**Benchtop electroporator with a built-in cuvette chamber**

**Who needs it and why**
- Molecular biology labs that put DNA into bacteria and into cells in saline, and want one instrument for both.
- Users wear gloves, share the bench and change samples often.

**What it must do**
- Give flat-topped pulses of up to 5 ms, with no more than 8% droop:
  - up to 350 V into 30 ohms or more (cells in saline)
  - up to 2,200 V into 3 kilohms or more (bacteria)
- Be ready again within 15 s.
- Let the user set voltage, pulse width and count, and read back the result.
- Load and unload with one hand, at no more than 20 N, without dragging the instrument over the bench.

**What it must fit**
- Standard capped cuvettes, 12.5 x 12.5 x 45 mm, with electrodes on two opposite faces and a small nose on a third.
- Mains 100 to 240 V through an IEC 60320 C14 inlet.
- A DE-9 female serial port with 4-40 jack screws.

**Safety**
- IEC 61010-1. An 80 mm test finger must not reach a high-voltage part with the chamber open.
- No pulse without a cuvette, or with the chamber open by 2 mm.
- Stored charge behind the output falls below 60 V within 10 s of opening.
- A spilled sample must not reach the electronics.

**Limits**
- 380 mm wide, 300 mm deep, 190 mm high, chamber closed.
- 4.5 kg.
- 5 to 40 °C indoors; wiped with water or 70% ethanol.

**Business**
- 1,000 a year.
- Middle price: cost matters, but after safety.
- We are an instrument maker. Assembly is by hand with ordinary tools, and tooling must pay for itself at this volume.

**Design reasoning**

**1. Two capacitor banks, because one would take minutes to charge**

Holding 8% droop for 5 ms into 30 ohms takes about 2,000 µF. If that one bank also had to reach 2,200 V, it would store ½ x 0.002 x 2,200² = 4.8 kJ. A 30 W charger would need 160 s, against the 15 s allowed.

So there are two banks:
- **Low:** four 820 µF cans in parallel, 3,280 µF to 400 V. Such cans can be 20% low. Three would then droop 8.1%; four droop 6.2%.
- **High:** nine 330 µF cans in series, 37 µF to 2,500 V. At 20% low it droops 5.5% into 3 kilohms.

The low bank stores 262 J, so 30 W fills it in about 9 s before losses. A bought, enclosed 24 V, 60 W supply covers this and keeps mains design out of our boards.

**2. A drawer, not a well in the top**

The test finger decides the layout. In a well under a lid, contacts 80 mm down would leave the cuvette's cap at least 35 mm below the opening, in a hole hardly wider than the cap. Fingers could not fetch it. A separate chamber on a lead would solve that, but puts a 2,500 V cable on the bench.

A drawer lets the contacts lie deep while the cuvette comes out to the hand. They sit 84 mm behind the slot's sloping face, measured square to it.

The case front is scooped back at 45 degrees over the slot. The cuvette therefore lifts straight out after 100 mm of travel. With an upright front it would take 136 mm. At 140 mm the holder comes right out for cleaning.

**3. The holder decides which way round the cuvette goes**

- The pocket is 12.7 mm square at its floor, 0.1 mm clear on each side, and 28 mm deep.
- A 3.8 mm slot takes the cuvette's nose. Turned the wrong way, the cuvette stands 9.5 mm too high and strikes the top of the case slot.
- A window on each side bares an electrode.
- The chamber's channel leaves 0.25 mm on each side of the holder at the floor. Lugs over the holder's rails, 0.3 mm clear of them, stop it tipping when it is pulled out.

**4. Springs that make contact and hold the drawer**

Each contact is a 0.5 x 8 mm phosphor bronze leaf, to be formed 1 mm further in than the cuvette lets it sit. With 19.75 mm free length, 3EI/L³ gives 3.6 N/mm, so it presses with about 3.6 N and wipes the electrode at every loading.

Two stainless leaves drop into notches at home and at 100 mm. They bear on a 45 degree flank, which draws the holder against the chamber's end wall. Their roots lie behind their noses, so a pull lifts them. I estimate a 12.4 N peak, or 10 to 15 N as friction varies. The instrument weighs 36 N, so rubber feet with a friction of 0.5 hold a central pull of 18 N. The holder lies 117 mm off centre, so a pull also tries to turn the case, and this needs a test. It turns most easily about a point 58 mm left of the left feet, at 4.5 x (2 x 114 + 2 x 337) / 307 = 13.2 N. The feet need a rubber with a friction of 0.7, which holds 18.5 N; wet rubber can fall short of that, so the manual would have to ask for a dry bench, which the buyer has yet to agree to.

**5. Two interlocks, either of which stops the pulse**

One roller microswitch feels a horn on the holder and the other feels the cuvette itself. The holder's switch opens 1.2 mm from home. It feeds the chargers' control circuits and the gate driver; the other feeds a relay in series with the output. When the relay drops out, it parts the banks from the contacts and drains them through 1 kilohm: 1,000 x 0.00328 x ln(400/60) = 6.2 s. If that switch or relay sticks, the banks stay charged, so the holder's switch must work a second drain relay of its own.

**6. Let a spill out instead of sealing the slot**

A seal round a drawer would add drag and wear. Instead the pocket has a 4 mm drain, the chamber has a hole under it, and a tray surrounds the chamber. The tray's floor falls 2 degrees to a spout, which enters a chimney in the case floor. The chimney stands in front of both the pulse board and the base plate. Left to run out, a spill would end on the bench, where live cells can infect someone. A slide-out dish under the chimney catches it. The dish holds 3.7 ml, against 2.6 ml in a cuvette filled to the brim, and at 4 mm high it fits the 5 mm under the case. The right front foot stands barely 3 mm from the chimney's mouth, so the dish's 1.5 mm wall follows the foot, and a clip springs round it. An upright tab in front of the case pulls the dish out. As it lies on the bench, it has to come out before the instrument is lifted.

**7. Plastic case, steel floor**

A folded case of 1 mm steel weighs about 2.5 kg, against 1.1 kg for 3 mm ABS. Even without a separate base plate it would bring the instrument to about 4.4 kg, with almost nothing in hand. I use two ABS V0 shells, which also insulate.

Inside lies a 1.2 mm galvanised plate, earthed at one stud. It carries the supply and both boards side by side; its 328 mm sets the 340 mm case. The pulse board stands 10.8 mm above the plate. At 5 mm a kilovolt I want 12.5 mm, so a 0.5 mm polycarbonate film covers the plate there. Its windows leave three screw heads bare, 8.4 mm under the board, so the board's layout must keep high voltage 12.5 mm from them, from the standoffs and from the plate's folded edges.

Slots in the rear wall and under the supply let heat out.

**8. A sloped panel with one real button**

The settings and results go on a 6.5 inch touchscreen, tilted 13.5 degrees. Start is a separate 16 mm steel button that a gloved finger can feel. A foam gasket, squeezed from 1.5 to 1 mm, closes the gap round the screen. A polyester overlay lies flush in a 0.3 mm recess.

**Making the pieces**

- **Shells, holder, chamber, tray, dish:** injection moulded. This asks for even walls, draft and cored posts. Slides form the wall openings, rails and windows; the tray and dish need none. Holes square to the sloped panel are drilled in a jig, so the upper mould needs no angled cores.
- **Contacts, detents:** cut from strip and formed, with holes clear of the bends. The model shows them as they sit, so their free shapes must still be drawn.
- **Base plate:** laser-cut and folded, with pressed-in standoffs.
- **Overlay, gasket, film:** cut on steel-rule dies, with rounded corners.
- **Boards:** placed and soldered; the pulse board is varnished.
- **Bought:** screen, button, supply, two-pole rocker, fused inlet, D-sub, microswitches, feet and fixings.

**Order of assembly**

1. Press standoffs and stud into the plate; add film and supply.
2. Stick the feet to the lower shell; fit the plate, tie saddles and control board.
3. Snap in the rocker and inlet, wire earth and mains, then fit the pulse board and plug in the supply lead and board link.
4. Fit inserts, overlay, gasket, screen and button to the upper shell.
5. Fit contacts, detents and switches to the chamber. Hang it by its two front screws, then add the tray with the four long ones.
6. Connect the lid's looms, which are long enough to lay the lid behind the base. Close with four M4 screws from below.
7. Slide in the holder and push the dish on to its foot; test earth, insulation and both interlocks.

**Check against the brief**

| Target | Verdict |
|---|---|
| 380 x 300 x 190 mm | Met: 343 x 269 x 171 |
| 4.5 kg | Met: 3.7 kg |
| 350 V and 2,200 V, 8% droop | To be tested; sized for 400 V and 2,500 V, 6.2% at worst |
| Ready in 15 s | To be tested; about 10 s expected |
| Settings and read-back | To be tested with the firmware, and with gloves on |
| One hand, 20 N, no dragging | Not met: 15 N at worst expected, 117 mm off centre, turns the case; new feet to be tested |
| Cuvette, C14 at 100 to 240 V, DE-9 | Met: 12.5 mm in a 12.7 mm pocket; C14 inlet with a 100 to 240 V supply; DE-9 with 4-40 jack screws |
| 80 mm finger | Met: 84 mm |
| Dead by 2 mm, and without a cuvette | Opens at 1.2 mm; both circuits to be tested |
| Below 60 V in 10 s | To be tested; 6.2 s worked out, 7.5 s with cans 20% high; not met if switch or relay sticks |
| Spill kept from electronics | To be tested |
| 5 to 40 °C, ethanol, IEC 61010-1 | To be tested |
| 1,000 a year, middle price | Not shown: six moulds to be quoted and, with parts and labour, set against the price |
| By hand, ordinary tools | To be tried on a first build; standoffs, stud and inserts need a bench press |

The weak spots are electrical. The arc trip, the charger transformers, the high-voltage parts' ratings and the firmware all need bench work. Mechanically, the detent force depends on friction, and the tray hangs over the pulse board, so it must stay sound.

Next, as the model below has none of these changes yet, and each holds up release:

1. Find room on the pulse board for the second drain's relay and resistor, at 5 mm a kilovolt from their neighbours.
2. Try the new feet at 15 N, dry and wet; if they slip when wet, ask the buyer to accept a dry bench.
3. Draw the free shapes of the contacts and detents.

design.py (build123d, millimetres) builds the pieces and their assembly, and ends with product, the parts list, where each made piece names the folder of its shop programs. Its other words: bodies: what moves as one, the first standing still; joins: how the copies of a body hold; joints: a tree, each at 0 in the pose drawn; after: joints that move first; holds_by: the pair that keeps a setting, or hand, or load; loose: taken away before the rest moves; stops: copies that meet at the end of a range; couples: gears, screws, belts and cables; followers: pushed along until they touch; springs: their two ends; order: each copy with the way it comes from, and how far; show: about six seconds of the product at work; comes_out: pulls right out; bends: pressed aside as the other moves; yearly: how many are made in a year; spec: the ratings, loads, sizes and flows of such a product; harnesses: wires and cables with their ends, holds and runs, cut to length. Part 1 of 2:

FILE: design.py
"""Benchtop square-wave electroporator with a slide-out cuvette holder."""
import functools
import math

from build123d import *


# Case
WIDTH, DEPTH, CORNER = 340, 246, 17
WALL, DRAFT = 3, 1
BOTTOM, SEAM, CREASE, DECK = 5, 91, 136, 140
SLOPE, KNEE, BLEND = 13.5, -23.5, 100  # the panel's angle, where it leaves the deck, and the radius between them
FACET, FACET_REAR, FACET_OVER = 7.5, 6.5, 1.5  # the facet above the crease leans in so far, just over the top
NOSE, NOSE_FROM, NOSE_TO, NOSE_TOP = 12.5, 24, 66, 90
NOSE_SEAM, DIP_FROM, DIP_TO = 63, 18, 59
DIP_SIDE = -105  # the seam climbs again from here on the right wall
CHIN_R, CHIN_Z, CHIN_SINK = 28, 34.5, 0.3
SCOOP, RAMP, RAMP_R, BROW_R, EDGE_R = 45, 42, 12, 4, 2.5
LIP, LIP_H, LIP_PLAY, REVEAL = 1.4, 3, 0.3, 0.5  # stepped lip
GROOVES, GROOVE_Y, GROOVE_PITCH = 5, -54.5, 8.2
GROOVE_L, GROOVE_W, GROOVE_DEEP = 288, 3.2, 0.6
FRONT_POST, REAR_POST = (153, -107, SEAM), (110, 108, 108)  # where the shells meet at the case screws
FOOT_X, FOOT_Y, FOOT_D, FOOT_H = 132, 98, 20, 6
DISH_AT, DISH_W, DISH_D, DISH_H, DISH_WALL = (-37, -12.5), 66, 27, 4, 1.5  # the spill dish, from the middle of the right front foot
CLIP_PAST, PULL_W, PULL_L, PULL_H = 2.5, 20, 12, 10  # its clip runs on so far past the foot's middle; its tab
VENTS, VENT_X, VENT_Z, VENT_PITCH, VENT_L, VENT_W = 12, 50, 58, 8, 30, 2.5
PILOT, BOSS = 2.3, 6.4  # for 2.9 tapping screws
FAR = 200  # a cut runs out so far

# Panel
PANEL_Y = 45.5
OVERLAY_W, OVERLAY_H, OVERLAY_R, OVERLAY_T, OVERLAY_PLAY, OVERLAY_HOLE = 307, 116, 9, 0.3, 0.3, 17
SCREEN_X, WINDOW_W, WINDOW_H, BEVEL, BEVEL_DEEP = -64.5, 160, 93.5, 4.5, 2.4
GLASS_W, GLASS_H, GLASS_T, SCREEN_HOLES, SCREEN_PILOT = 165, 100, 6.5, (175, 98), 8.4
GASKET_T, GASKET_GAP = 1.5, 1  # it follows the window's throat, clear of the 143.4 x 79.3 display area
BUTTON_X, BUTTON_D, BUTTON_HOLE, BUTTON_TRAVEL = 47, 16, 16.2, 2

# Walls
ROCKER_Y, ROCKER_Z, ROCKER_CUT, ROCKER_SWING, ROCKER_PIVOT = -41.5, 41, (36, 24), 24, -9
PORT_Y, PORT_CUT, JACK_PITCH, PORT_AXIS, PORT_LOCKS = 34, (33, 13.5), 25, 6.3, 9.1  # DE-9
DEE_W, DEE_H, DEE_R = 16.33, 7.9, 2.4  # socket shell of size E, IEC 60807-3
SNAP_DEEP, TAB_END = 20, 29  # of rocker and inlet
INLET_X, INLET_Z, INLET_CUT = -60, 58, (27.4, 31.4)  # IEC 60320 C14 with fuse drawer

# Each pole of the rocker switch, about the rocker's pivot
POLES, WELL_DEEP, FULCRUM, FULCRUM_R, RIVET_X, RIVET_D = (-6, 6), 9.5, 8, 0.4, 7, 2
BLADE_L, BLADE_W, BLADE_T, BLADE_WAIST, BLADE_TILT, TROUGH_R, TROUGH_DEEP = 16, 6.4, 0.8, 4.4, 17, 2.5, 0.8
PLUNGER_D, PLUNGER_L, COIL_D, COIL_WIRE, COIL_FITTED, COIL_FREE, COIL_RATE = 4, 7, 3, 0.45, 9, 12, 3

# Holder, about the point of its underside that lies under the cuvette
HOLDER_AT = (117, -7.5, 75)  # so deep that an 80 mm test finger ends short of the contacts
HOLDER_W, HOLDER_H, HOLDER_R, HOLDER_WALL, FINE_DRAFT = 22.4, 59, 7, 2.8, 0.6
GRIP_END, NECK_FROM, NECK_TO, NECK_Z, NECK_DEEP = -137, -132, -120, 17, 3
RIDGES, RIDGE_PITCH, RIDGE_W, RIDGE_DEEP = 3, 1.7, 0.9, 0.5
HEEL, TAIL, SOLE, BAND_W, BAND_TOP = -15, 10.5, 8, 19.4, 36  # a cuvette turned the wrong way stands on the band, too high for the slot
CUVETTE, CUVETTE_H, POCKET = 12.5, 45, 12.7  # standard cuvette and its holder
WINDOW_AHEAD = 8.2  # the contacts' tips clear it, even with no cuvette between them
RAIL_FROM, RAIL_Z, RAIL_GROOVE = -113, 9, 3.6  # the chamber's lugs hold the rails down
FLANK, EASE = 45, 15  # of the detent's notches, and of what leads in
HORN_W, HORN_FROM, HORN_TOP = 6.4, 7.2, 46  # works the holder's interlock
SLOT_PLAY, SLOT_LAND, SLOT_END, KEEPER_FROM = 0.5, 1.2, -72, -81
LOAD, STROKE = 100, 140  # it clicks in for loading, and comes right out for cleaning

# Chamber, its springs and switches, and the spill tray, about the same point
PLAY, CHAMBER_WALL, CHAMBER_FRONT, CHAMBER_H, LEAD_IN, SPINE_END, SPINE_TOP = 0.25, 2.5, -120, 50, 3.5, 37, 57
LUG_X, LUG_FROM, LUG_TO, LUG_RAMP, LUG_H, LUG_PLAY = 10.1, -113, -86, 6, 2.7, 0.3
EAR_X, EAR_YS, EAR_W = 21.5, (-78, -36, 2), 8
LEAF_PILOT, SWITCH_PILOT = 2.5, 1.9  # wide, so that polycarbonate doesn't crack
LEAF_T, LEAF_Z, LEAF_PITCH, LEAF_HOLE, LEAF_ROOT = 0.5, 14, 9, 3.2, 5
CONTACT_X, CONTACT_Y, CONTACT_W, CONTACT_R, TAB_W, TAB_L = 11, 22.5, 8, 1, 4.8, 7
DETENT_X, DETENT_Y, DETENT_Z, DETENT_W, DETENT_R = 18, -66, 4.6, 8, 2  # the roots lie behind the noses, so that a pull lifts the leaves
DETENT_NOSE, DETENT_BITE = -100, 1.3
SWITCH_W, SWITCH_TOP, SWITCH_PITCH, SWITCH_Z, SWITCH_SEATS = 6.4, 7.3, 9.5, 48, (-2.2, 4.6)
SWITCH_HOME, ROLLER_D, ROLLER_DROP, LEVER_AT, LEVER_SWING = 13.3, 4.8, 6, (-8.2, -8), 16  # from its holes; it trips at 14.5
TRAY_W, TRAY_FRONT, TRAY_REAR, TRAY_TOP, TRAY_LOW, TRAY_WALL, TRAY_FALL = 57, -125, 70, 61, -12, 2, 2
DRAIN, SPOUT_Y, SPOUT_END, SILL_END, SILL_T = 4, -100, -19, -121, 2.5

# Chassis
PLATE_Z, PLATE_T, PLATE_W, PLATE_D, PLATE_R, FLANGE = 16, 1.2, 328, 196, 1.2, 10
PLATE_SCREWS, FILM_SCREWS = [(-150, -84), (-150, 84)], [(45, 24), (110, 84), (140, -84)]
STANDOFF_D, STANDOFF_H, BOARD_T, BOARD_HOLE = 4.2, 12, 1.6, 3.2
CONTROL_AT, CONTROL_SIZE, CONTROL_PITCH = (-113, PORT_Y), (104, 68), (90, 58)
PULSE_AT, PULSE_SIZE = (58, 0), (208, 188)
PULSE_HOLES = [(-9.5, 55.5), (-96, -86), (-96, 30), (-96, 86), (-58, -16), (50, -8), (77, 86), (96, -86)]  # clear of the high voltage
FILM_T, FILM_HOLE, FILM_WINDOW = 0.5, 5.2, 8
SUPPLY_AT, SUPPLY_SIZE, SUPPLY_HOLES, SUPPLY_PITCH, SUPPLY_WIRE_Z = (-76, -55), (80, 54, 32), 55, 7.6, 14
STUD_AT, STUD_PITCH, RING_T, WASHER_T = (-100, 84), 4.5, 0.8, 0.5  # each ring lug has its own spring washer and nut
SADDLE, SADDLE_FLOOR = (14, 9.5, 7), 1.5
TIES, LEAD_TIE = [(-53.5, 46, 0), (-53.5, 14, 0), (-90, -7.5, 90)], (117, 78, 146)  # of the mains loom, and of the pulse leads

tan = lambda degrees: math.tan(math.radians(degrees))
UP, DOWN = (Align.CENTER, Align.CENTER, Align.MIN), (Align.CENTER, Align.CENTER, Align.MAX)
PLATE_TOP, BOARD_Z = PLATE_Z + PLATE_T, PLATE_Z + STANDOFF_H
PORT_Z = BOARD_Z + BOARD_T + PORT_AXIS
THROAT = (WINDOW_W - 2 * BEVEL, WINDOW_H - 2 * BEVEL)
GASKET_OUTSIDE, GASKET_INSIDE = (GLASS_W - 1, GLASS_H - 1), (THROAT[0] + 1, THROAT[1] + 1)
SCREEN_SEAT = WALL + GASKET_GAP + GLASS_T
PANEL = Plane((0, PANEL_Y, DECK + (PANEL_Y - KNEE) * tan(SLOPE)), x_dir=(1, 0, 0), z_dir=(0, -tan(SLOPE), 1))
SCOOP_FACE = Plane((0, -DEPTH / 2 - NOSE, NOSE_TOP), x_dir=(1, 0, 0), z_dir=(0, -tan(SCOOP), 1))
SCREEN = PANEL.location * Pos(SCREEN_X, 0)
BUTTON = PANEL.location * Pos(BUTTON_X, 0)
ROCKER = Plane((-WIDTH / 2 + (SEAM - ROCKER_Z) * tan(DRAFT), ROCKER_Y, ROCKER_Z), x_dir=(0, -1, 0), z_dir=(-1, 0, -tan(DRAFT))).location
INLET = Plane((INLET_X, DEPTH / 2 - (SEAM - INLET_Z) * tan(DRAFT), INLET_Z), x_dir=(-1, 0, 0), z_dir=(0, 1, -tan(DRAFT))).location
PORT = Plane((CONTROL_AT[0] - CONTROL_SIZE[0] / 2, PORT_Y, PORT_Z), x_dir=(0, -1, 0), z_dir=(-1, 0, 0)).location
HOLDER = Pos(HOLDER_AT)
FLIP = Rot(180, 0, 0)
grid = lambda w, h, at=(0, 0): [(at[0] + i * w / 2, at[1] + j * h / 2) for i in (-1, 1) for j in (-1, 1)]
CONTROL_HOLES, FEET = grid(*CONTROL_PITCH), grid(2 * FOOT_X, 2 * FOOT_Y)
POSTS = [(side * x, y, z) for x, y, z in (FRONT_POST, REAR_POST) for side in (-1, 1)]
CHIMNEY = (HOLDER_AT[0], HOLDER_AT[1] + SPOUT_Y, HOLDER_AT[2] + SPOUT_END + 2)  # takes the tray's spout, and empties into the spill dish
SCREEN_SEATS = [SCREEN * Pos(x, y, -SCREEN_SEAT) for x, y in grid(*SCREEN_HOLES)]
EARS = [(side * EAR_X, y) for y in EAR_YS for side in (-1, 1)]
TRAY_EARS = EARS[2:]
STANDOFFS = [(x0 + x, y0 + y) for (x0, y0), holes in ((CONTROL_AT, CONTROL_HOLES), (PULSE_AT, PULSE_HOLES)) for x, y in holes]
PLATE_BOSSES = [*PLATE_SCREWS, *FILM_SCREWS, *[tie[:2] for tie in TIES]]
FILM_WINDOWS = [(x - PULSE_AT[0], y - PULSE_AT[1]) for x, y in FILM_SCREWS]
SUPPLY_SCREWS = [(SUPPLY_AT[0], SUPPLY_AT[1] + side * SUPPLY_HOLES / 2) for side in (-1, 1)]
beside = lambda x, y, z, way: Plane((x, y, z), x_dir=(0, 1, 0), z_dir=(way, 0, 0)).location


def ess(a, b, way):
    """Two equal arcs from a to b, which leave and arrive along way."""
    middle = (Vector(a) + Vector(b)) / 2
    TangentArc(a, middle, tangent=way)
    TangentArc(b, middle, tangent=-Vector(way))


def cone(d, length, draft=DRAFT, mode=Mode.ADD):
    """d across at its origin, widening toward -z."""
    Cone(d / 2 + length * tan(draft), d / 2, length, align=DOWN, mode=mode)


def rim(inset, z, nose=NOSE, rear=0, climb=0):
    """The case in plan; behind the knee it may climb with the panel."""
    x, front, back, r = WIDTH / 2 - inset, inset - DEPTH / 2, DEPTH / 2 - inset - rear, CORNER - inset
    run, short = NOSE_TO - NOSE_FROM, 1 / math.hypot(1, climb)
    turn, swing = 2 * math.degrees(math.atan(nose / run)), (run**2 + nose**2) / (4 * nose)
    at = lambda px, py: Vector(px, py, z + climb * max(py - KNEE, 0))
    arc = lambda cx, cy, radius, a, b, k=1: [at(cx + radius * math.cos(t), cy + k * radius * math.sin(t)) for t in map(math.radians, (a, (a + b) / 2, b))]
    bends = [arc(NOSE_FROM, -DEPTH / 2 - swing, swing + inset, 90, 90 - turn),
             arc(NOSE_TO, swing - DEPTH / 2 - nose, swing - inset, 270 - turn, 270),
             arc(x - r, front - nose + r, r, -90, 0),
             arc(x - r, back - r * short, r, 0, 90, short),
             arc(r - x, back - r * short, r, 90, 180, short),
             arc(r - x, front + r, r, 180, 270)]
    edges = []
    for (a, b, c), (onward, *_) in zip(bends, bends[1:] + bends[:1]):
        edges.append(Edge.make_three_point_arc(a, b, c))
        if abs(c.Z - onward.Z) > 1:  # a side, sweeping up through the knee
            edges.append(Edge.make_bezier(*[at(c.X, c.Y + (onward.Y - c.Y) * k / 20) for k in range(21)]))
        elif c != onward:
            edges.append(Edge.make_line(c, onward))
    return Wire(edges)


@functools.cache
def below_seam(lift):
    """All that lies under the seam, which dips round the nose."""
    high, low, far = SEAM + lift, NOSE_SEAM + lift, WIDTH
    with BuildPart() as below:
        for plane, a, b, way in ((Plane.XZ, DIP_FROM, DIP_TO, 1), (Plane.YZ, DIP_SIDE + DIP_TO - DIP_FROM, DIP_SIDE, -1)):
            with BuildSketch(plane):
                with BuildLine():
                    ess((a, high), (b, low), (way, 0))
                    Polyline((b, low), (way * far, low), (way * far, -far), (-way * far, -far), (-way * far, high), (a, high))
                make_face()
            extrude(amount=far, both=True)
    return below.part


@functools.cache
def upper_hull(inset):
    """The upper shell's outside, or the room that lies inset within it."""
    low, crease, top = NOSE_SEAM - 5, CREASE - inset / 2, DECK - inset
    with BuildPart() as roof:
        with BuildSketch(Plane.YZ) as side:
            knee = KNEE + inset * tan(SLOPE / 2)
            Polygon((-DEPTH, 0), (DEPTH, 0), (DEPTH, top + (DEPTH - knee) * tan(SLOPE)), (knee, top), (-DEPTH, top), align=None)
            fillet(side.vertices().sort_by_distance((knee, top))[0], BLEND + inset)
        extrude(amount=WIDTH, both=True)
        with BuildSketch(Plane(SCOOP_FACE.offset(-inset).origin, x_dir=(1, 0, 0), z_dir=-SCOOP_FACE.y_dir)) as scoop:
            foot = NOSE_TO - inset * tan(RAMP / 2)
            Polygon((foot, 0), (2 * WIDTH, 0), (2 * WIDTH, 90), (foot - 90 / tan(RAMP), 90), align=None)
            fillet(scoop.vertices().sort_by_distance((foot, 0))[0], RAMP_R + inset)
        extrude(amount=120, both=True, mode=Mode.SUBTRACT)
        brow = [e for e in roof.edges(Select.NEW) if abs(e.center().Z - top) < 0.01 and e.center().Y > -DEPTH * 0.7 and e.center().X < WIDTH - 1]
        fillet(brow, BROW_R - inset * 0.8)
    with BuildPart() as hull:
        extrude(Face(rim(inset - (SEAM - low) * tan(DRAFT), low)), crease - low, dir=(0, 0, 1), taper=DRAFT)
        edge = inset + (crease - SEAM) * tan(DRAFT)
        add(Solid.make_loft([rim(edge, crease), rim(edge + FACET, top + FACET_OVER, rear=FACET_REAR, climb=tan(SLOPE)),
                             rim(edge + FACET, 2 * DECK, rear=FACET_REAR)], ruled=True))
        add(roof.part, mode=Mode.INTERSECT)
        if not inset:
            fillet([e for e in hull.edges(Select.NEW) if e.center().Z > NOSE_TOP - 1], EDGE_R)
    return hull.part


@functools.cache
def lower_hull(inset):
    """The lower shell's outside, or the room that lies inset within it."""
    high, floor = SEAM + 2 * LIP_H, BOTTOM + inset
    edge = inset - (high - SEAM) * tan(DRAFT)
    corner = Vector(WIDTH / 2 - CORNER, CORNER - DEPTH / 2, CHIN_Z)
    with BuildPart() as nose:
        extrude(-Face(rim(edge, high, nose=NOSE + 2 * (SEAM - NOSE_SEAM) * tan(DRAFT))), high - CHIN_Z, dir=(0, 0, -1), taper=DRAFT)
        with BuildSketch(Plane(corner, x_dir=(0, -1, 0), z_dir=(-1, 0, 0))) as chin:
            with Locations((CORNER - (SEAM - CHIN_Z) * tan(DRAFT) - CHIN_SINK + CHIN_R, 0)):
                Circle(CHIN_R + inset)
        extrude(amount=WIDTH, mode=Mode.SUBTRACT)
        revolve(chin.sketch, Axis(corner, (0, 0, 1)), 90, mode=Mode.SUBTRACT)
        with Locations((0, corner.Y, 0)):
            Box(WIDTH, DEPTH, 2 * SEAM, align=(Align.MIN, Align.MAX, Align.MIN), mode=Mode.INTERSECT)
    with BuildPart() as hull:
        with BuildSketch(Plane.XY.offset(high).rotated((180, 0, 0))):
            RectangleRounded(WIDTH - 2 * edge, DEPTH - 2 * edge, CORNER - edge)
        extrude(amount=high - floor, taper=DRAFT)
        fillet(hull.edges().group_by(Axis.Z)[0], 1.5 if inset else EDGE_R)
        add(nose.part)
    return hull.part


def post_ribs(roots, height):
    """A rib from each post to its wall, which thins as it runs height up or down from its root."""
    with BuildPart() as ribs:
        for (x, y, _), z, turn in zip(POSTS, roots, (180, 0, 90, 90)):
            with BuildSketch(Plane(Location((x, y, z), turn))):
                with Locations((3, 0)):
                    Rectangle(CORNER, 2.2, align=(Align.MIN, Align.CENTER))
            extrude(amount=height, taper=FINE_DRAFT)
    return ribs.part


def holder_slot():
    with BuildPart() as slot:
        with BuildSketch(Plane.XZ.offset(-HOLDER_AT[1] - SLOT_END)) as mouth:
            with Locations((HOLDER_AT[0], HOLDER_AT[2] - SLOT_PLAY)):
                Trapezoid(HOLDER_W + 2 * SLOT_PLAY, HOLDER_H + 2 * SLOT_PLAY, 90 - FINE_DRAFT, align=(Align.CENTER, Align.MIN))
            fillet(mouth.vertices().group_by(Axis.Y)[-1], HOLDER_R + SLOT_PLAY)
        extrude(amount=FAR / 2)
        brow = HOLDER_AT[2] + HOLDER_H + SLOT_PLAY + SLOT_LAND  # a land blunts the slot's upper edge
        with BuildSketch(Plane.XZ.offset(DEPTH / 2 + NOSE - (brow - NOSE_TOP) / tan(SCOOP))):
            add(mouth.sketch_local.moved(Pos(0, SLOT_LAND)))
        extrude(amount=2 * HOLDER_R)
    return slot.part


def screen_window():
    with BuildPart() as window:
        with BuildSketch(Plane(SCREEN).offset(-OVERLAY_T)):
            Rectangle(WINDOW_W, WINDOW_H)
        with BuildSketch(Plane(SCREEN).offset(-BEVEL_DEEP)) as throat:
            Rectangle(*THROAT)
        loft()
        extrude(throat.sketch, BEVEL_DEEP - WALL)
    return window.part


@functools.cache
def upper_moulding():
    with BuildPart() as fittings:
        with Locations(*[Pos(post) * FLIP for post in POSTS]):
            cone(10, 65, FINE_DRAFT)
        add(post_ribs([z + 52 for _, _, z in POSTS], -47))
        with Locations(*POSTS):
            Cylinder(2.5, 9, align=UP, mode=Mode.SUBTRACT)  # for the inserts
            Cone(2.5, 1.9, 60, align=UP, mode=Mode.SUBTRACT)
        with Locations(*[HOLDER * Pos(x, y, CHAMBER_H) * FLIP for x, y in EARS], Pos(LEAD_TIE) * FLIP):
            cone(BOSS, 20)
            cone(PILOT, 20, -FINE_DRAFT, Mode.SUBTRACT)
        with BuildSketch(Plane(HOLDER).offset(HOLDER_H + 2 * PLAY)):
            with Locations((0, HEEL)):
                Rectangle(1.8, HEEL - KEEPER_FROM, align=(Align.CENTER, Align.MAX))  # keeps the holder down
        extrude(amount=2 * WALL)
        with BuildSketch(Plane(HOLDER * Plane.YZ.location)):  # the sill runs on to a drip edge over the tray
            with Locations((SILL_END, -SLOT_PLAY)):
                Polygon((0, 0), (-2 * WALL, 0), (-2 * WALL, 1 - SILL_T), (0, -SILL_T), align=None)
        extrude(amount=HOLDER_W / 2 + SLOT_PLAY, both=True)
        add(upper_hull(WALL / 2), mode=Mode.INTERSECT)
    with BuildPart() as shell:
        add(upper_hull(0))
        add([upper_hull(WALL), below_seam(REVEAL), holder_slot()], mode=Mode.SUBTRACT)
        add(upper_hull(LIP) & below_seam(LIP_H + REVEAL), mode=Mode.SUBTRACT)
        add(fittings.part)
        with BuildSketch(Plane.XY.offset(DECK + 0.2)):
            with Locations((0, GROOVE_Y)), GridLocations(0, GROOVE_PITCH, 1, GROOVES):
                SlotOverall(GROOVE_L, GROOVE_W + 0.4)
        extrude(amount=-GROOVE_DEEP - 0.2, taper=45, mode=Mode.SUBTRACT)
        with BuildSketch(PANEL):
            RectangleRounded(OVERLAY_W + 2 * OVERLAY_PLAY, OVERLAY_H + 2 * OVERLAY_PLAY, OVERLAY_R + OVERLAY_PLAY)
        extrude(amount=-OVERLAY_T, mode=Mode.SUBTRACT)
        add(screen_window(), mode=Mode.SUBTRACT)
        for seat in SCREEN_SEATS:  # these bosses lean, so that the core draws straight down
            with BuildSketch(Plane(seat)):
                Circle(BOSS / 2 - 0.3)
            with BuildSketch(Plane(seat).offset(SCREEN_SEAT - WALL + 0.5)):
                with Locations((0, 1.2)):
                    Ellipse(BOSS / 2, BOSS / 2 + 0.8)
            loft()
    return shell.part


def make_upper_shell():
    with BuildPart() as shell:
        add(upper_moulding())
        with Locations(BUTTON):
            Cylinder(BUTTON_HOLE / 2, 2 * WALL + 1, mode=Mode.SUBTRACT)
        with Locations(*SCREEN_SEATS):
            Cylinder(PILOT / 2, SCREEN_PILOT, align=UP, mode=Mode.SUBTRACT)
    return shell.part


def side_windows():
    with BuildPart() as windows:
        with BuildSketch(Plane.YZ.offset(-WIDTH / 2)):
            with Locations((ROCKER_Y, ROCKER_Z)):
                Rectangle(ROCKER_CUT[0] + 0.3, ROCKER_CUT[1] + 0.3)
            with Locations((PORT_Y, PORT_Z)):
                Rectangle(*PORT_CUT)
        extrude(amount=2 * WALL, both=True)
    return windows.part


def rear_windows():
    with BuildPart() as windows:
        with BuildSketch(Plane.XZ.offset(-DEPTH / 2)):
            with Locations((INLET_X, INLET_Z)):
                Rectangle(INLET_CUT[0] + 0.3, INLET_CUT[1] + 0.3)
            with Locations((VENT_X, VENT_Z)), GridLocations(VENT_PITCH, 0, VENTS, 1):
                SlotOverall(VENT_L, VENT_W, rotation=90)
        extrude(amount=2 * WALL, both=True)
    return windows.part


@functools.cache
def make_lower_shell():
    floor = BOTTOM + WALL
    with BuildPart() as shell:
        add(lower_hull(0) & below_seam(0))
        add(lower_hull(LIP + LIP_PLAY) & below_seam(LIP_H))
        add(lower_hull(WALL), mode=Mode.SUBTRACT)
        add([side_windows(), rear_windows()], mode=Mode.SUBTRACT)
        add(post_ribs([floor - 1] * len(POSTS), 50) & lower_hull(WALL / 2))
        for x, y, z in (*POSTS, CHIMNEY):
            with Locations((x, y, z)):
                cone(13.6, z - floor + 1, FINE_DRAFT)
                Cylinder(2.25 if (x, y, z) in POSTS else 4.7, WALL, align=DOWN, mode=Mode.SUBTRACT)
                with Locations((0, 0, -WALL)):
                    cone(9.4, z, FINE_DRAFT, Mode.SUBTRACT)
        with Locations(*[(x, y, PLATE_Z) for x, y in PLATE_BOSSES]):
            cone(BOSS, PLATE_Z - floor + 1)
            Cylinder(PILOT / 2, PLATE_Z - floor + 0.9, align=DOWN, mode=Mode.SUBTRACT)
        with Locations(*[(x, y, FOOT_H) for x, y in FEET]):
            cone(FOOT_D + 0.5, FOOT_H, mode=Mode.SUBTRACT)
        with BuildSketch(Plane.XY.offset(BOTTOM)):
            with Locations(SUPPLY_AT), GridLocations(VENT_PITCH, 0, VENTS // 2, 1):
                SlotOverall(VENT_L, VENT_W, rotation=90)
            with Locations(*SUPPLY_SCREWS):
                Circle(4.5)  # lets a driver through
        extrude(amount=WALL, mode=Mode.SUBTRACT)
    return shell.part


def make_overlay():
    with BuildPart() as overlay:
        with BuildSketch():
            RectangleRounded(OVERLAY_W, OVERLAY_H, OVERLAY_R)
            with Locations((SCREEN_X, 0)):
                RectangleRounded(WINDOW_W, WINDOW_H, 0.5, mode=Mode.SUBTRACT)
            with Locations((BUTTON_X, 0)):
                Circle(OVERLAY_HOLE / 2, mode=Mode.SUBTRACT)
        extrude(amount=OVERLAY_T)
    return overlay.part


def make_screen_gasket():
    with BuildPart() as gasket:
        with BuildSketch():
            RectangleRounded(*GASKET_OUTSIDE, 1)
            RectangleRounded(*GASKET_INSIDE, 1, mode=Mode.SUBTRACT)
        extrude(amount=GASKET_T)
    return gasket.part


def bar(width, front, rear, height, radius=0, z=0):
    """A drafted length of the holder's section, from z up to height."""
    with BuildPart() as length:
        with BuildSketch(Plane.XY.offset(z)):
            with Locations((0, (front + rear) / 2)):
                Rectangle(width, rear - front)
        extrude(amount=height - z, taper=FINE_DRAFT)
        if radius:
            fillet(length.edges().filter_by(Axis.Y).group_by(Axis.Z)[-1], radius)
    return length.part


def side_pocket(side, x, *corners):
    """What a slide takes away, from x outward; its corners are given in y and z."""
    with BuildPart() as pocket:
        with BuildSketch(Plane.YZ.offset(side * x)):
            Polygon(*corners, align=None)
        extrude(amount=2 * HOLDER_W, dir=(side, 0, 0), taper=-FINE_DRAFT)
    return pocket.part


box_corners = lambda y0, y1, z0, z1: ((y0, z0), (y1, z0), (y1, z1), (y0, z1))


def holder_room():
    wall, neck = HOLDER_WALL, HOLDER_WALL + NECK_DEEP
    with BuildPart() as room:
        add(bar(HOLDER_W - 2 * wall, NECK_TO + wall, HEEL - wall, HOLDER_H - wall, HOLDER_R - wall))
        add(bar(HOLDER_W - 2 * wall, GRIP_END + wall, HEEL - wall, NECK_Z - wall))
        add(bar(HOLDER_W - 2 * neck, GRIP_END + wall, HEEL - wall, HOLDER_H - neck, HOLDER_R - neck))
        add(bar(HOLDER_W - 2 * wall, GRIP_END + wall, TAIL - wall, SOLE - wall))
        add(bar(BAND_W - 2 * wall, NECK_TO, -POCKET / 2 - wall - 0.5, BAND_TOP - wall))
    return room.part


def contact_window(side):
    """Here one of the cuvette's electrodes lies bare."""
    return side_pocket(side, CUVETTE / 2 - 0.15, *box_corners(-WINDOW_AHEAD, TAIL + 3, RAIL_Z, 2 * LEAF_Z - RAIL_Z))


def rail_cuts():
    """The groove over each rail, and in the rail a notch for home and one for loading."""
    x, deep = HOLDER_W / 2 - DETENT_Z * tan(FINE_DRAFT), (HOLDER_W - BAND_W) / 2
    with BuildPart() as cuts:
        with Locations((0, RAIL_FROM, RAIL_Z)):
            Box(HOLDER_W, TAIL - RAIL_FROM, RAIL_GROOVE, align=(Align.MIN, Align.MIN, Align.MIN))
        with BuildSketch():
            edge = DETENT_BITE / tan(FLANK) + (DETENT_R + LEAF_T) * tan(FLANK / 2)  # the nose bears on the steep flank, and so draws the holder home
            with Locations((x, DETENT_NOSE + edge), (x, DETENT_NOSE + edge + LOAD)):
                Polygon((1, 1 / tan(FLANK)), (-2 * deep, -2 * deep / tan(FLANK)), (-deep, -edge - 1), (1, -edge - 1 - (deep + 1) / tan(EASE)), align=None)
        extrude(amount=RAIL_Z)
        mirror(about=Plane.YZ)
        add(bar(BAND_W, GRIP_END, 2 * TAIL, BAND_TOP), mode=Mode.SUBTRACT)
    return cuts.part


GRIP_FACE = Plane((0, GRIP_END, 0), x_dir=(1, 0, 0), z_dir=(0, -1, tan(FINE_DRAFT)))


@functools.cache
def make_holder():
    with BuildPart() as recess:
        with BuildSketch(Plane.YZ) as hollow:
            with Locations(((NECK_FROM + NECK_TO) / 2, NECK_Z)):
                Trapezoid(NECK_TO - NECK_FROM + 1, HOLDER_H, 90 - DRAFT, rotation=180, align=(Align.CENTER, Align.MAX))
            fillet(hollow.vertices().group_by(Axis.Y)[0], 5)
        extrude(amount=HOLDER_W, both=True)
        add(bar(HOLDER_W - 2 * NECK_DEEP, GRIP_END, HEEL, HOLDER_H - NECK_DEEP, HOLDER_R - NECK_DEEP), mode=Mode.SUBTRACT)
        fillet(recess.edges(Select.NEW), 1.4)
    with BuildPart() as holder:
        add(bar(HOLDER_W, GRIP_END, HEEL, HOLDER_H, HOLDER_R))
        add(recess.part, mode=Mode.SUBTRACT)
        fillet(holder.edges(Select.NEW), 1.4)
        for end, radius in ((0, 2.5), (-1, 1.5)):
            fillet(holder.faces().sort_by(Axis.Y)[end].edges().filter_by(lambda e: e.center().Z > 1), radius)
        with BuildSketch(GRIP_FACE):
            for k in range(RIDGES):
                for inset, mode in ((3.2 + k * RIDGE_PITCH, Mode.ADD), (3.2 + k * RIDGE_PITCH + RIDGE_W, Mode.SUBTRACT)):
                    RectangleRounded(HOLDER_W - 1 - 2 * inset, 2 * (HOLDER_H - inset), max(HOLDER_R - inset, 0.5), mode=mode)
        extrude(amount=-RIDGE_DEEP, mode=Mode.SUBTRACT)
        with BuildSketch():
            with Locations((0, TAIL)):
                Rectangle(HOLDER_W, TAIL - HEEL + 2, align=(Align.CENTER, Align.MAX))
                Trapezoid(BAND_W + 2 * (TAIL - HEEL + 2) * tan(EASE), TAIL - HEEL + 2, 90 - EASE, align=(Align.CENTER, Align.MAX), mode=Mode.INTERSECT)
        extrude(amount=RAIL_Z, taper=FINE_DRAFT)
        add(bar(BAND_W, HEEL - 2, TAIL, BAND_TOP))
        add(Pos((BAND_W - HORN_W) / 2, 0) * bar(HORN_W, HORN_FROM, TAIL, HORN_TOP))
        chamfer(holder.edges().filter_by(Axis.X).group_by(Axis.Y)[-1], 1)  # rides up onto the sill
        add([holder_room(), rail_cuts(), contact_window(-1), contact_window(1)], mode=Mode.SUBTRACT)
        with BuildSketch(Plane.XY.offset(BAND_TOP)):
            mouth = POCKET + 2 * (BAND_TOP - SOLE) * tan(0.5)
            Rectangle(mouth, mouth)
            Rectangle(3.8, mouth / 2 + 1.8, align=(Align.CENTER, Align.MIN))  # takes the cuvette's nose
        extrude(amount=SOLE - BAND_TOP, taper=0.5, mode=Mode.SUBTRACT)
        with BuildSketch(Plane.XY.offset(BAND_TOP)):
            Rectangle(mouth + 1.6, mouth + 1.6)
        extrude(amount=-1.5, taper=35, mode=Mode.SUBTRACT)  # lead-in
        Cylinder(DRAIN / 2, SOLE, align=UP, mode=Mode.SUBTRACT)
    return holder.part


CHAMBER_FLOOR = -0.1
CHANNEL = HOLDER_W + 2 * PLAY
SWITCH_YS = (CUVETTE / 2 + SWITCH_HOME, TAIL - (SWITCH_Z - ROLLER_DROP) * tan(FINE_DRAFT) + SWITCH_HOME)  # one feels the cuvette, one the horn
CHAMBER_BOSSES = [  # the middle of the seat, its diameter, its length, the pilot hole and its depth
    *[(side * CONTACT_X, CONTACT_Y + k * LEAF_PITCH, LEAF_Z, BOSS, CONTACT_X, LEAF_PILOT, 9.6) for side in (-1, 1) for k in (0, 1)],
    *[(side * DETENT_X, DETENT_Y + k * LEAF_PITCH, DETENT_Z, BOSS, DETENT_X - 13, LEAF_PILOT, DETENT_X - 11) for side in (-1, 1) for k in (0, 1)],
    *[(x, y, SWITCH_Z + k * SWITCH_PITCH / 2, 4.8, abs(x), SWITCH_PILOT, abs(x)) for x in SWITCH_SEATS for y in SWITCH_YS for k in (-1, 1)]]


def chamber_room(grow=0, rear=TAIL, floor=CHAMBER_FLOOR, top=CHAMBER_H):
    """The channel, open above and toward the nose."""
    lean = (top - CHAMBER_FLOOR) * tan(FINE_DRAFT) + grow
    with BuildPart() as room:
        with BuildSketch(Plane.XY.offset(top)):
            with Locations((0, rear + lean)):
                Rectangle(CHANNEL + 2 * lean, FAR, align=(Align.CENTER, Align.MAX))
        extrude(amount=floor - grow - top, taper=FINE_DRAFT)
    return room.part


lever_gap = lambda: chamber_room(rear=TAIL + 4, floor=BAND_TOP + 1, top=SPINE_TOP)
CHAMBER_SLOPE = Plane(HOLDER.inverse() * SCOOP_FACE.offset(-WALL - 1).location)
CHAMBER_MOUTH = Plane((0, CHAMBER_FRONT, 0), z_dir=(0, 1, tan(5)))


def chamber_windows(side):
    """One for the contact; one for the detent, which also forms the lug's underside and its ramp."""
    under = RAIL_Z + LUG_PLAY
    return [side_pocket(side, 3, *box_corners(-WINDOW_AHEAD, TAIL + 5, LEAF_Z - 6, LEAF_Z + 6)),
            side_pocket(side, LUG_X - 0.5, (LUG_FROM, CHAMBER_FLOOR), (LUG_TO, CHAMBER_FLOOR), (LUG_TO, under), (LUG_FROM + LUG_RAMP, under),
                        (LUG_FROM, under + LUG_RAMP * tan(EASE)))]


@functools.cache
def make_chamber():
    with BuildPart() as chamber:
        add(chamber_room(CHAMBER_WALL))
        with BuildSketch(Plane.XY.offset(SPINE_TOP)):
            with Locations((0, TAIL + 1)):
                Rectangle(3.2, SPINE_END - TAIL, align=(Align.CENTER, Align.MIN))  # the spine parts the two contacts
        extrude(amount=-SPINE_TOP, taper=FINE_DRAFT)
        with BuildSketch(Plane.XY.offset(CHAMBER_H)):
            with Locations(*[(0, y) for y in EAR_YS]):
                RectangleRounded(2 * EAR_X + EAR_W, EAR_W, 3)
            with Locations(*EARS):
                Circle(1.7, mode=Mode.SUBTRACT)
        extrude(amount=-CHAMBER_WALL)
        add([chamber_room(), lever_gap()], mode=Mode.SUBTRACT)
        with Locations((0, LUG_FROM, RAIL_Z + LUG_PLAY)), GridLocations(2 * LUG_X + CHAMBER_WALL, 0, 2, 1):
            Box(CHAMBER_WALL, LUG_TO - LUG_FROM, LUG_H, align=(Align.CENTER, Align.MIN, Align.MIN))
        add([*chamber_windows(-1), *chamber_windows(1)], mode=Mode.SUBTRACT)
        with BuildSketch(Plane.XZ.offset(-CHAMBER_FRONT - LEAD_IN)):  # the mouth flares beyond the slot's sill and sides
            with Locations((0, CHAMBER_FLOOR)):
                Trapezoid(CHANNEL + 2 * CHAMBER_H * tan(FINE_DRAFT), CHAMBER_H, 90 - FINE_DRAFT, rotation=180, align=(Align.CENTER, Align.MAX))
        extrude(amount=2 * LEAD_IN, taper=-EASE, mode=Mode.SUBTRACT)
        Cylinder(DRAIN / 2 + 1, 2 * CHAMBER_WALL, align=DOWN, mode=Mode.SUBTRACT)
        split(bisect_by=CHAMBER_SLOPE, keep=Keep.BOTTOM)
        split(bisect_by=CHAMBER_MOUTH)
        for x, y, z, d, length, _, _ in CHAMBER_BOSSES:
            with Locations(beside(x, y, z, math.copysign(1, x))):
                cone(d, length, FINE_DRAFT)
        for x, y, z, _, _, pilot, deep in CHAMBER_BOSSES:
            with Locations(beside(x, y, z, math.copysign(1, x))):
                Cylinder(pilot / 2, deep, align=DOWN, mode=Mode.SUBTRACT)
    return chamber.part


def tray_hull(inset):
    """The spill tray's outside, or the room that lies inset within it. The floor falls to the spout; the walls dip in under the ears."""
    with BuildPart() as hull:
        with BuildSketch(Plane.XY.offset(TRAY_TOP)):
            with Locations((0, (TRAY_FRONT + TRAY_REAR) / 2)):
                RectangleRounded(TRAY_W - 2 * inset, TRAY_REAR - TRAY_FRONT - 2 * inset, 5 - inset)
        extrude(amount=SPOUT_END - TRAY_TOP, taper=FINE_DRAFT)
        axis = Plane.XZ.offset(-SPOUT_Y)
        with BuildSketch(axis):
            low, spout = TRAY_LOW + inset, DRAIN / 2 + TRAY_WALL - inset
            Polygon((0, SPOUT_END), (spout - 0.4, SPOUT_END), (spout, low), (FAR, low + FAR * tan(TRAY_FALL)), (FAR, TRAY_TOP), (0, TRAY_TOP), align=None)
        revolve(axis=Axis(axis.origin, (0, 0, 1)), mode=Mode.INTERSECT)
        with BuildSketch(Plane.XY.offset(CHAMBER_H - CHAMBER_WALL - TRAY_WALL + inset)):
            for x, y in TRAY_EARS:
                with Locations((1.5 * x, y)):
                    SlotCenterToCenter(EAR_X, EAR_W + 2 * inset)
        extrude(amount=SPOUT_END - CHAMBER_H, taper=-FINE_DRAFT, mode=Mode.SUBTRACT)
    return hull.part


def tray_notch():
    with BuildPart() as notch:
        with BuildSketch(Plane.XY.offset(-SLOT_PLAY - SILL_T - 0.5)):
            with Locations((0, TRAY_FRONT)):
                Rectangle(HOLDER_W + 4 * SLOT_PLAY, 4 * TRAY_WALL)
        extrude(amount=TRAY_TOP, taper=-3)
    return notch.part


@functools.cache
def make_spill_tray():
    with BuildPart() as tray:
        add(tray_hull(0))
        add([tray_hull(TRAY_WALL), tray_notch()], mode=Mode.SUBTRACT)
        split(bisect_by=CHAMBER_SLOPE, keep=Keep.BOTTOM)
        with Locations(*[(x, y, CHAMBER_H) for x, y in TRAY_EARS]):
            Cylinder(1.7, CHAMBER_WALL + TRAY_WALL, align=DOWN, mode=Mode.SUBTRACT)
    return tray.part


def leaf_line(reach, drop, fall, rise, tip, radius, slope=0):
    """A leaf's middle line in XZ: a root on z = 0, a slope, a fall to a nose that lies reach along and drop under the root, and a flared tip."""
    r, lean = radius + LEAF_T / 2, math.radians(rise - fall) / 2
    nose = Vector(reach, r + LEAF_T / 2 - drop) + Vector(math.sin(lean), -math.cos(lean)) * r / math.cos(math.radians(rise + fall) / 2)
    root = Vector(LEAF_ROOT, LEAF_T / 2)
    knee = root + Vector(1, -tan(slope)) * ((nose - root).dot(Vector(tan(fall), 1)) / (tan(fall) - tan(slope)))
    return [Vector(-LEAF_PITCH - LEAF_ROOT, LEAF_T / 2), *[root] * bool(slope), knee, nose, nose + Vector(1, tan(rise)).normalized() * tip]


CONTACT_LINE = leaf_line(CONTACT_Y, CONTACT_X - CUVETTE / 2, 18, 35, 7, CONTACT_R)
DETENT_LINE = leaf_line(DETENT_Y - DETENT_NOSE, DETENT_X - HOLDER_W / 2 + DETENT_Z * tan(FINE_DRAFT) + DETENT_BITE, FLANK + 5, 22, 11, DETENT_R, slope=8)


def leaf(points, radius, width, tab=0):
    with BuildPart() as strip:
        with BuildSketch(Plane.XZ):
            with BuildLine():
                FilletPolyline(*points, radius=radius + LEAF_T / 2)
            trace(line_width=LEAF_T)
        extrude(amount=width / 2, both=True)
        with Locations((0, 0), (-LEAF_PITCH, 0)):
            Cylinder(LEAF_HOLE / 2, 2, mode=Mode.SUBTRACT)
        if tab:
            with Locations((points[0].X, 0)):
                Box(tab, TAB_W, LEAF_T, align=(Align.MAX, Align.CENTER, Align.MIN))  # takes a 4.8 x 0.5 spade
    return strip.part


def make_contact():
    return leaf(CONTACT_LINE, CONTACT_R, CONTACT_W, TAB_L)


def make_detent_spring():
    return leaf(DETENT_LINE, DETENT_R, DETENT_W)


def plate_flat(depth):
    """The base plate's floor, run on to depth."""
    with BuildSketch() as flat:
        Rectangle(PLATE_W, depth)
        for points, d in ((PLATE_BOSSES, 3.8), (SUPPLY_SCREWS, 3.4), (STANDOFFS, STANDOFF_D), ([STUD_AT], 4)):
            with Locations(*points):
                Circle(d / 2, mode=Mode.SUBTRACT)
    return flat.sketch


def make_base_plate():
    with BuildPart() as plate:
        with BuildSketch(Plane.YZ):
            with BuildLine():
                y, z = PLATE_D / 2 - PLATE_T / 2, PLATE_T / 2
                FilletPolyline((-y, FLANGE), (-y, z), (y, z), (y, FLANGE), radius=PLATE_R + PLATE_T / 2)
            trace(line_width=PLATE_T)
        extrude(amount=PLATE_W / 2, both=True)
        extrude(plate_flat(PLATE_D + 1), FLANGE, mode=Mode.INTERSECT)
    return plate.part


def sheet_with_holes(size, thickness, *holes):
    with BuildPart() as sheet:
        with BuildSketch():
            RectangleRounded(*size, 2)
            for points, d in holes:
                with Locations(*points):
                    Circle(d / 2, mode=Mode.SUBTRACT)
        extrude(amount=thickness)
    return sheet.part


def make_insulating_sheet():
    return sheet_with_holes(PULSE_SIZE, FILM_T, (PULSE_HOLES, FILM_HOLE), (FILM_WINDOWS, FILM_WINDOW))


def make_pulse_board():
    return sheet_with_holes(PULSE_SIZE, BOARD_T, (PULSE_HOLES, BOARD_HOLE))


def make_control_board():
    with BuildPart() as board:
        add(sheet_with_holes(CONTROL_SIZE, BOARD_T, (CONTROL_HOLES, BOARD_HOLE)))
        with Locations((PORT_LOCKS - CONTROL_SIZE[0] / 2, 0)), GridLocations(0, JACK_PITCH, 1, 2):
            Hole(BOARD_HOLE / 2)
    return board.part


def make_screen():
    with BuildPart() as screen:
        Box(GLASS_W, GLASS_H, GLASS_T, align=DOWN)
        with BuildSketch(Plane.XY.offset(-GLASS_T)):  # its board, parts and socket
            RectangleRounded(SCREEN_HOLES[0] + 7, SCREEN_HOLES[1] + 7, 3)
            with Locations(*grid(*SCREEN_HOLES)):
                Circle(1.7, mode=Mode.SUBTRACT)
        extrude(amount=-BOARD_T)
        with Locations((0, 0, -GLASS_T - BOARD_T)):
            Box(70, 50, 3, align=DOWN)
            with Locations((60, 0)):
                Box(5.8, 12.4, 7, align=DOWN)
    return screen.part


def make_button_body():
    with BuildPart() as body:
        Cylinder(9.25, 1.5, align=UP)
        chamfer(body.edges().sort_by(Axis.Z)[-1], 1.1)
        Cylinder(BUTTON_D / 2, 13, align=DOWN)  # M16 x 1
        Cylinder(6.5, 19, align=DOWN)
        with Locations((0, 0, -19)), GridLocations(6, 0, 2, 1):
            Box(0.5, 2.8, 6, align=DOWN)
        with Locations((0, 0, -3 - BUTTON_TRAVEL)):
            Cylinder(6.1, 10, align=UP, mode=Mode.SUBTRACT)
    return body.part


def make_button_cap():
    with BuildPart() as cap:
        with Locations((0, 0, -3)):
            Cylinder(6, 7, align=UP)
        fillet(cap.edges().sort_by(Axis.Z)[-1], 0.7)
    return cap.part


ROCKER_TABS = {"L": (-5.5, 6, -TAB_END), "N": (-5.5, -6, -TAB_END), "L1": (5.5, 6, -TAB_END), "N1": (5.5, -6, -TAB_END)}
INLET_TABS, EARTH_TAB = {"L": (-7, -4, -TAB_END), "N": (7, -4, -TAB_END)}, (0, 9, -TAB_END)
FULCRUMS = [Pos(0, y, ROCKER_PIVOT - FULCRUM) for y in POLES]
TROUGH_Z, KNUCKLE = FULCRUM_R + BLADE_T + TROUGH_R, ROCKER_SWING / 2 + BLADE_TILT
TROUGH = Vector(FULCRUM, 0).rotate(Axis.Z, ROCKER_SWING / 2) - Vector(TROUGH_Z, 0).rotate(Axis.Z, KNUCKLE)  # its centre at rest, along and across the plunger
PLUNGER_REACH = TROUGH.X + math.sqrt((TROUGH_R - PLUNGER_D / 2)**2 - TROUGH.Y**2)
PLUNGER_LIFT = PLUNGER_REACH + PLUNGER_D / 2 + BLADE_T + FULCRUM_R - FULCRUM


def snap_in_body(cut, flange):
    """A body that snaps into a cut-out of the wall."""
    with BuildPart() as body:
        with BuildSketch():
            RectangleRounded(cut[0] + 2 * flange, cut[1] + 2 * flange, 1)
        extrude(amount=2)
        chamfer(body.edges().group_by(Axis.Z)[-1], 0.5)
        Box(*cut, SNAP_DEEP, align=DOWN)
        with BuildSketch(Plane.XZ):
            with Locations((0, -WALL - 0.05)):
                Trapezoid(cut[0] + 1.5, 6, 82, rotation=180, align=(Align.CENTER, Align.MIN))
        extrude(amount=5, both=True)
    return body.part


def make_rocker_frame():
    with BuildPart() as frame:
        add(snap_in_body(ROCKER_CUT, 2))
        with Locations((0, 0, ROCKER_PIVOT - 3)):
            Box(31.5, 21.6, 20, align=UP, mode=Mode.SUBTRACT)
        with Locations((0, 0, ROCKER_PIVOT)):
            Cylinder(1.55, ROCKER_CUT[1], rotation=(90, 0, 0), mode=Mode.SUBTRACT)
        with Locations(*ROCKER_TABS.values()):
            Box(0.8, 6.3, TAB_END - SNAP_DEEP, align=UP)
        with Locations(*[(0, y, ROCKER_PIVOT) for y in POLES]):
            Box(BLADE_L + 1, BLADE_W + 0.4, WELL_DEEP, align=DOWN, mode=Mode.SUBTRACT)
        with Locations(*FULCRUMS):
            Box(2 * FULCRUM_R, BLADE_W + 1, WELL_DEEP - FULCRUM, align=DOWN)  # the line terminal's cradle
            Cylinder(FULCRUM_R, BLADE_W + 1, rotation=(90, 0, 0))
            with GridLocations(0, BLADE_W, 1, 2):
                Box(2 * FULCRUM_R, BLADE_W - BLADE_WAIST - 0.2, 1.5, align=UP)  # its horns stand in the blade's waist
            with Locations(*[Rot(0, side * BLADE_TILT, 0) * Pos(side * RIVET_X, 0, FULCRUM_R + TROUGH_DEEP) for side in (-1, 1)]):
                Cylinder(RIVET_D / 2, 1, align=DOWN)  # the blade's rest, and the load terminal's contact
    return frame.part

def make_rocker():
    with BuildPart() as rocker:
        with BuildSketch(Plane.XZ) as side:
            keel = -3 * math.hypot(1, tan(ROCKER_SWING / 2))
            heel = keel + 12 * tan(ROCKER_SWING / 2)
            Polygon((0, keel), (12, heel), (12, 9.5), (-12, 9.5), (-12, heel), align=None)
            fillet(side.vertices().sort_by(Axis.Y)[0], 3)
            with Locations((0, 7.8 + 40)):
                Circle(40, mode=Mode.SUBTRACT)
                with PolarLocations(40, 15, 270 - 14, 28, endpoint=True):
                    Circle(0.3)
        extrude(amount=9.8, both=True)
        Cylinder(1.5, ROCKER_CUT[1] - 0.4, rotation=(90, 0, 0))
        with Locations(*[(0, y, -PLUNGER_REACH) for y in POLES]):
            Cylinder(PLUNGER_D / 2 + 0.05, COIL_FITTED, align=UP, mode=Mode.SUBTRACT)  # for plunger and spring
    return rocker.part


def make_rocker_plunger():  # about the centre of its tip
    with BuildPart() as plunger:
        Cylinder(PLUNGER_D / 2, PLUNGER_L, align=UP)
        Sphere(PLUNGER_D / 2)
        Cylinder(COIL_D / 2 + 0.05, PLUNGER_L, align=UP, mode=Mode.SUBTRACT)
    return plunger.part


def make_contact_blade():  # about its fulcrum
    with BuildPart() as blade:
        with BuildSketch(Plane.XZ):
            with Locations((0, FULCRUM_R + TROUGH_DEEP)):
                Rectangle(BLADE_L, BLADE_T, align=(Align.CENTER, Align.MIN))
            with Locations((0, TROUGH_Z)):
                Circle(TROUGH_R + BLADE_T)
                Circle(TROUGH_R, mode=Mode.SUBTRACT)
            Rectangle(BLADE_L, 2 * (FULCRUM_R + TROUGH_DEEP + BLADE_T), mode=Mode.INTERSECT)
        extrude(amount=BLADE_W / 2, both=True)
        with GridLocations(0, BLADE_W, 1, 2):
            Box(1.7, BLADE_W - BLADE_WAIST, TROUGH_Z, align=UP, mode=Mode.SUBTRACT)
    return blade.part


def make_inlet():  # IEC 60320 C14
    with BuildPart() as inlet:
        add(snap_in_body(INLET_CUT, 1.6))
        with BuildSketch(Plane.XY.offset(2)) as mouth:
            with Locations((0, 6)):
                Rectangle(24.5, 16.5)
            chamfer(mouth.vertices().group_by(Axis.Y)[-1], 4.5)
        extrude(amount=-17, mode=Mode.SUBTRACT)
        for x, y, length in ((-7, 4, 12), (7, 4, 12), (0, 8, 15)):
            with Locations((x, y, -15)):
                Box(2, 4, length, align=UP)
        with Locations((0, -10, 2)):
            Box(24, 9, 0.6, align=UP)  # drawer of the 5 x 20 fuse
        with Locations(*INLET_TABS.values(), EARTH_TAB):
            Box(0.8, 6.3, TAB_END - SNAP_DEEP, align=UP)
    return inlet.part


def dee(inset):
    with BuildSketch() as outline:
        r = DEE_R - inset
        Trapezoid(DEE_W - 2 * DEE_R + 2 * r / tan(40), DEE_H - 2 * inset, 80, rotation=180)
        fillet(outline.vertices(), r)
    return outline.sketch


def make_port_shell():  # DE-9 female
    with BuildPart() as shell:
        with BuildSketch():
            RectangleRounded(30.8, 12.5, 1)
        extrude(amount=1)
        extrude(dee(0), 7)
        extrude(dee(0.4), 7, mode=Mode.SUBTRACT)
        with GridLocations(JACK_PITCH, 0, 2, 1):
            Cylinder(1.55, 3, mode=Mode.SUBTRACT)
    return shell.part


def make_port_insert():
    with BuildPart() as insert:
        extrude(dee(0.4), 7.2)
        Box(30.8, 2 * PORT_AXIS, 12, align=DOWN)
        for count, y in ((5, 1.42), (4, -1.42)):
            with Locations((0, y, 7.2)), GridLocations(2.77, 0, count, 1):
                Cylinder(0.6, 5, align=DOWN, mode=Mode.SUBTRACT)
        with GridLocations(JACK_PITCH, 0, 2, 1):
            Cylinder(1.42, 6, align=DOWN, mode=Mode.SUBTRACT)
    return insert.part


def make_jack_screw():  # 4-40 UNC
    with BuildPart() as screw:
        add(make_nut(2.84, 4.75, 5.8))
        Cylinder(1.42, 5.5, align=DOWN)
        Cylinder(1.42, 1, align=UP)
    return screw.part


def make_supply():
    length, width, height = SUPPLY_SIZE
    with BuildPart() as supply:
        Box(*SUPPLY_SIZE, align=UP)
        with Locations((-length / 2, 0, SUPPLY_WIRE_Z - 5)):
            Box(26, width, height, align=UP, mode=Mode.SUBTRACT)
            Box(13, 5.4 * SUPPLY_PITCH, 12, align=(Align.MIN, Align.CENTER, Align.MIN))
        with GridLocations(SUPPLY_HOLES, 0, 2, 1):
            Cylinder(1.5, 5, align=UP, mode=Mode.SUBTRACT)
    return supply.part


def make_switch_body():  # subminiature microswitch, about the middle of its holes
    with BuildPart() as body:
        with Locations((-SWITCH_TOP, 0)):
            Box(9.8, 19.9, SWITCH_W, align=(Align.MIN, Align.CENTER, Align.CENTER))
        with GridLocations(0, SWITCH_PITCH, 1, 2):
            Cylinder(1.2, SWITCH_W, mode=Mode.SUBTRACT)
        with Locations((4, 0)), GridLocations(0, 8, 1, 3):
            Box(4, 0.5, 2)
        with Locations(LEVER_AT):
            Cylinder(1.4, SWITCH_W)
            Cylinder(1.5, 3.4, mode=Mode.SUBTRACT)
            Cylinder(0.55, SWITCH_W, mode=Mode.SUBTRACT)
    return body.part


def make_switch_lever():
    roller = (ROLLER_D / 2 - SWITCH_HOME, ROLLER_DROP)
    with BuildPart() as lever:
        with BuildSketch():
            with BuildLine():
                Line(LEVER_AT, roller)
            trace(line_width=0.4)
            with Locations(roller):
                Circle(ROLLER_D / 2)
        extrude(amount=1.6, both=True)
        with Locations(LEVER_AT):
            Cylinder(0.5, SWITCH_W)
    return lever.part


def make_saddle():
    length, width, height = SADDLE
    with BuildPart() as saddle:
        Box(*SADDLE, align=UP)
        with Locations((0, 0, SADDLE_FLOOR)):
            Box(6.5, width, height, align=UP, mode=Mode.SUBTRACT)
        with Locations((0, 0, height - 1.2)):
            Box(length, 5, 1.6, align=DOWN, mode=Mode.SUBTRACT)  # the tie passes over the screw's head
        Cylinder(1.6, height, mode=Mode.SUBTRACT)
    return saddle.part


def make_cuvette():  # 12.5 x 12.5 x 45
    with BuildPart() as cuvette:
        Box(CUVETTE, CUVETTE, CUVETTE_H, align=UP)
        with Locations((0, CUVETTE / 2, 21)):
            Box(3, 3, 5)  # its nose
        with Locations((0, 0, 1)):
            Box(CUVETTE, 10, 20, align=UP, mode=Mode.SUBTRACT)
            Box(2, 10, 23, align=UP, mode=Mode.SUBTRACT)
        with Locations((0, 0, 23)):
            Box(10, 10, CUVETTE_H, align=UP, mode=Mode.SUBTRACT)
    return cuvette.part


def make_electrode():
    with BuildPart() as electrode:
        with Locations((1, 0, 1)):
            Box(CUVETTE / 2 - 1, 10, 20, align=(Align.MIN, Align.CENTER, Align.MIN))
    return electrode.part


def make_cuvette_cap():
    with BuildPart() as cap:
        with Locations((0, 0, 1)):
            Box(CUVETTE + 2, CUVETTE + 2, 6, align=DOWN)
        Box(CUVETTE, CUVETTE, 6, align=DOWN, mode=Mode.SUBTRACT)
    return cap.part


@functools.cache
def make_screw(d, length, head, high, point):
    with BuildPart() as screw:
        Cylinder(head / 2, high, align=UP)
        fillet(screw.edges().sort_by(Axis.Z)[-1], high / 2)
        Cylinder(d / 2, length - point, align=DOWN)
        with Locations((0, 0, point - length)):
            Cone(d / 2 - min(point, 0.4 * d), d / 2, point, align=DOWN)
        with Locations((0, 0, high)), PolarLocations(0, 2, angular_range=180):
            Box(head / 2, d / 5, high / 2, align=DOWN, mode=Mode.SUBTRACT)
    return screw.part


def make_nut(d, flats, high):
    with BuildPart() as nut:
        with BuildSketch():
            RegularPolygon(flats / 2, 6, major_radius=False)
            Circle(d / 2, mode=Mode.SUBTRACT)
        extrude(amount=high)
        Cone(flats / 2 + high / tan(30), flats / 2, high, align=UP, mode=Mode.INTERSECT)
    return nut.part


def make_ring(bore, outside, high, align=UP):
    with BuildPart() as ring:
        Cylinder(outside / 2, high, align=align)
        Cylinder(bore / 2, high, align=align, mode=Mode.SUBTRACT)
    return ring.part


def make_stud():
    with BuildPart() as stud:
        Cylinder(2, 16, align=UP)
    return stud.part


def make_foot():
    with BuildPart() as foot:
        Cone(0.42 * FOOT_D, FOOT_D / 2, FOOT_H, align=DOWN)
    return foot.part
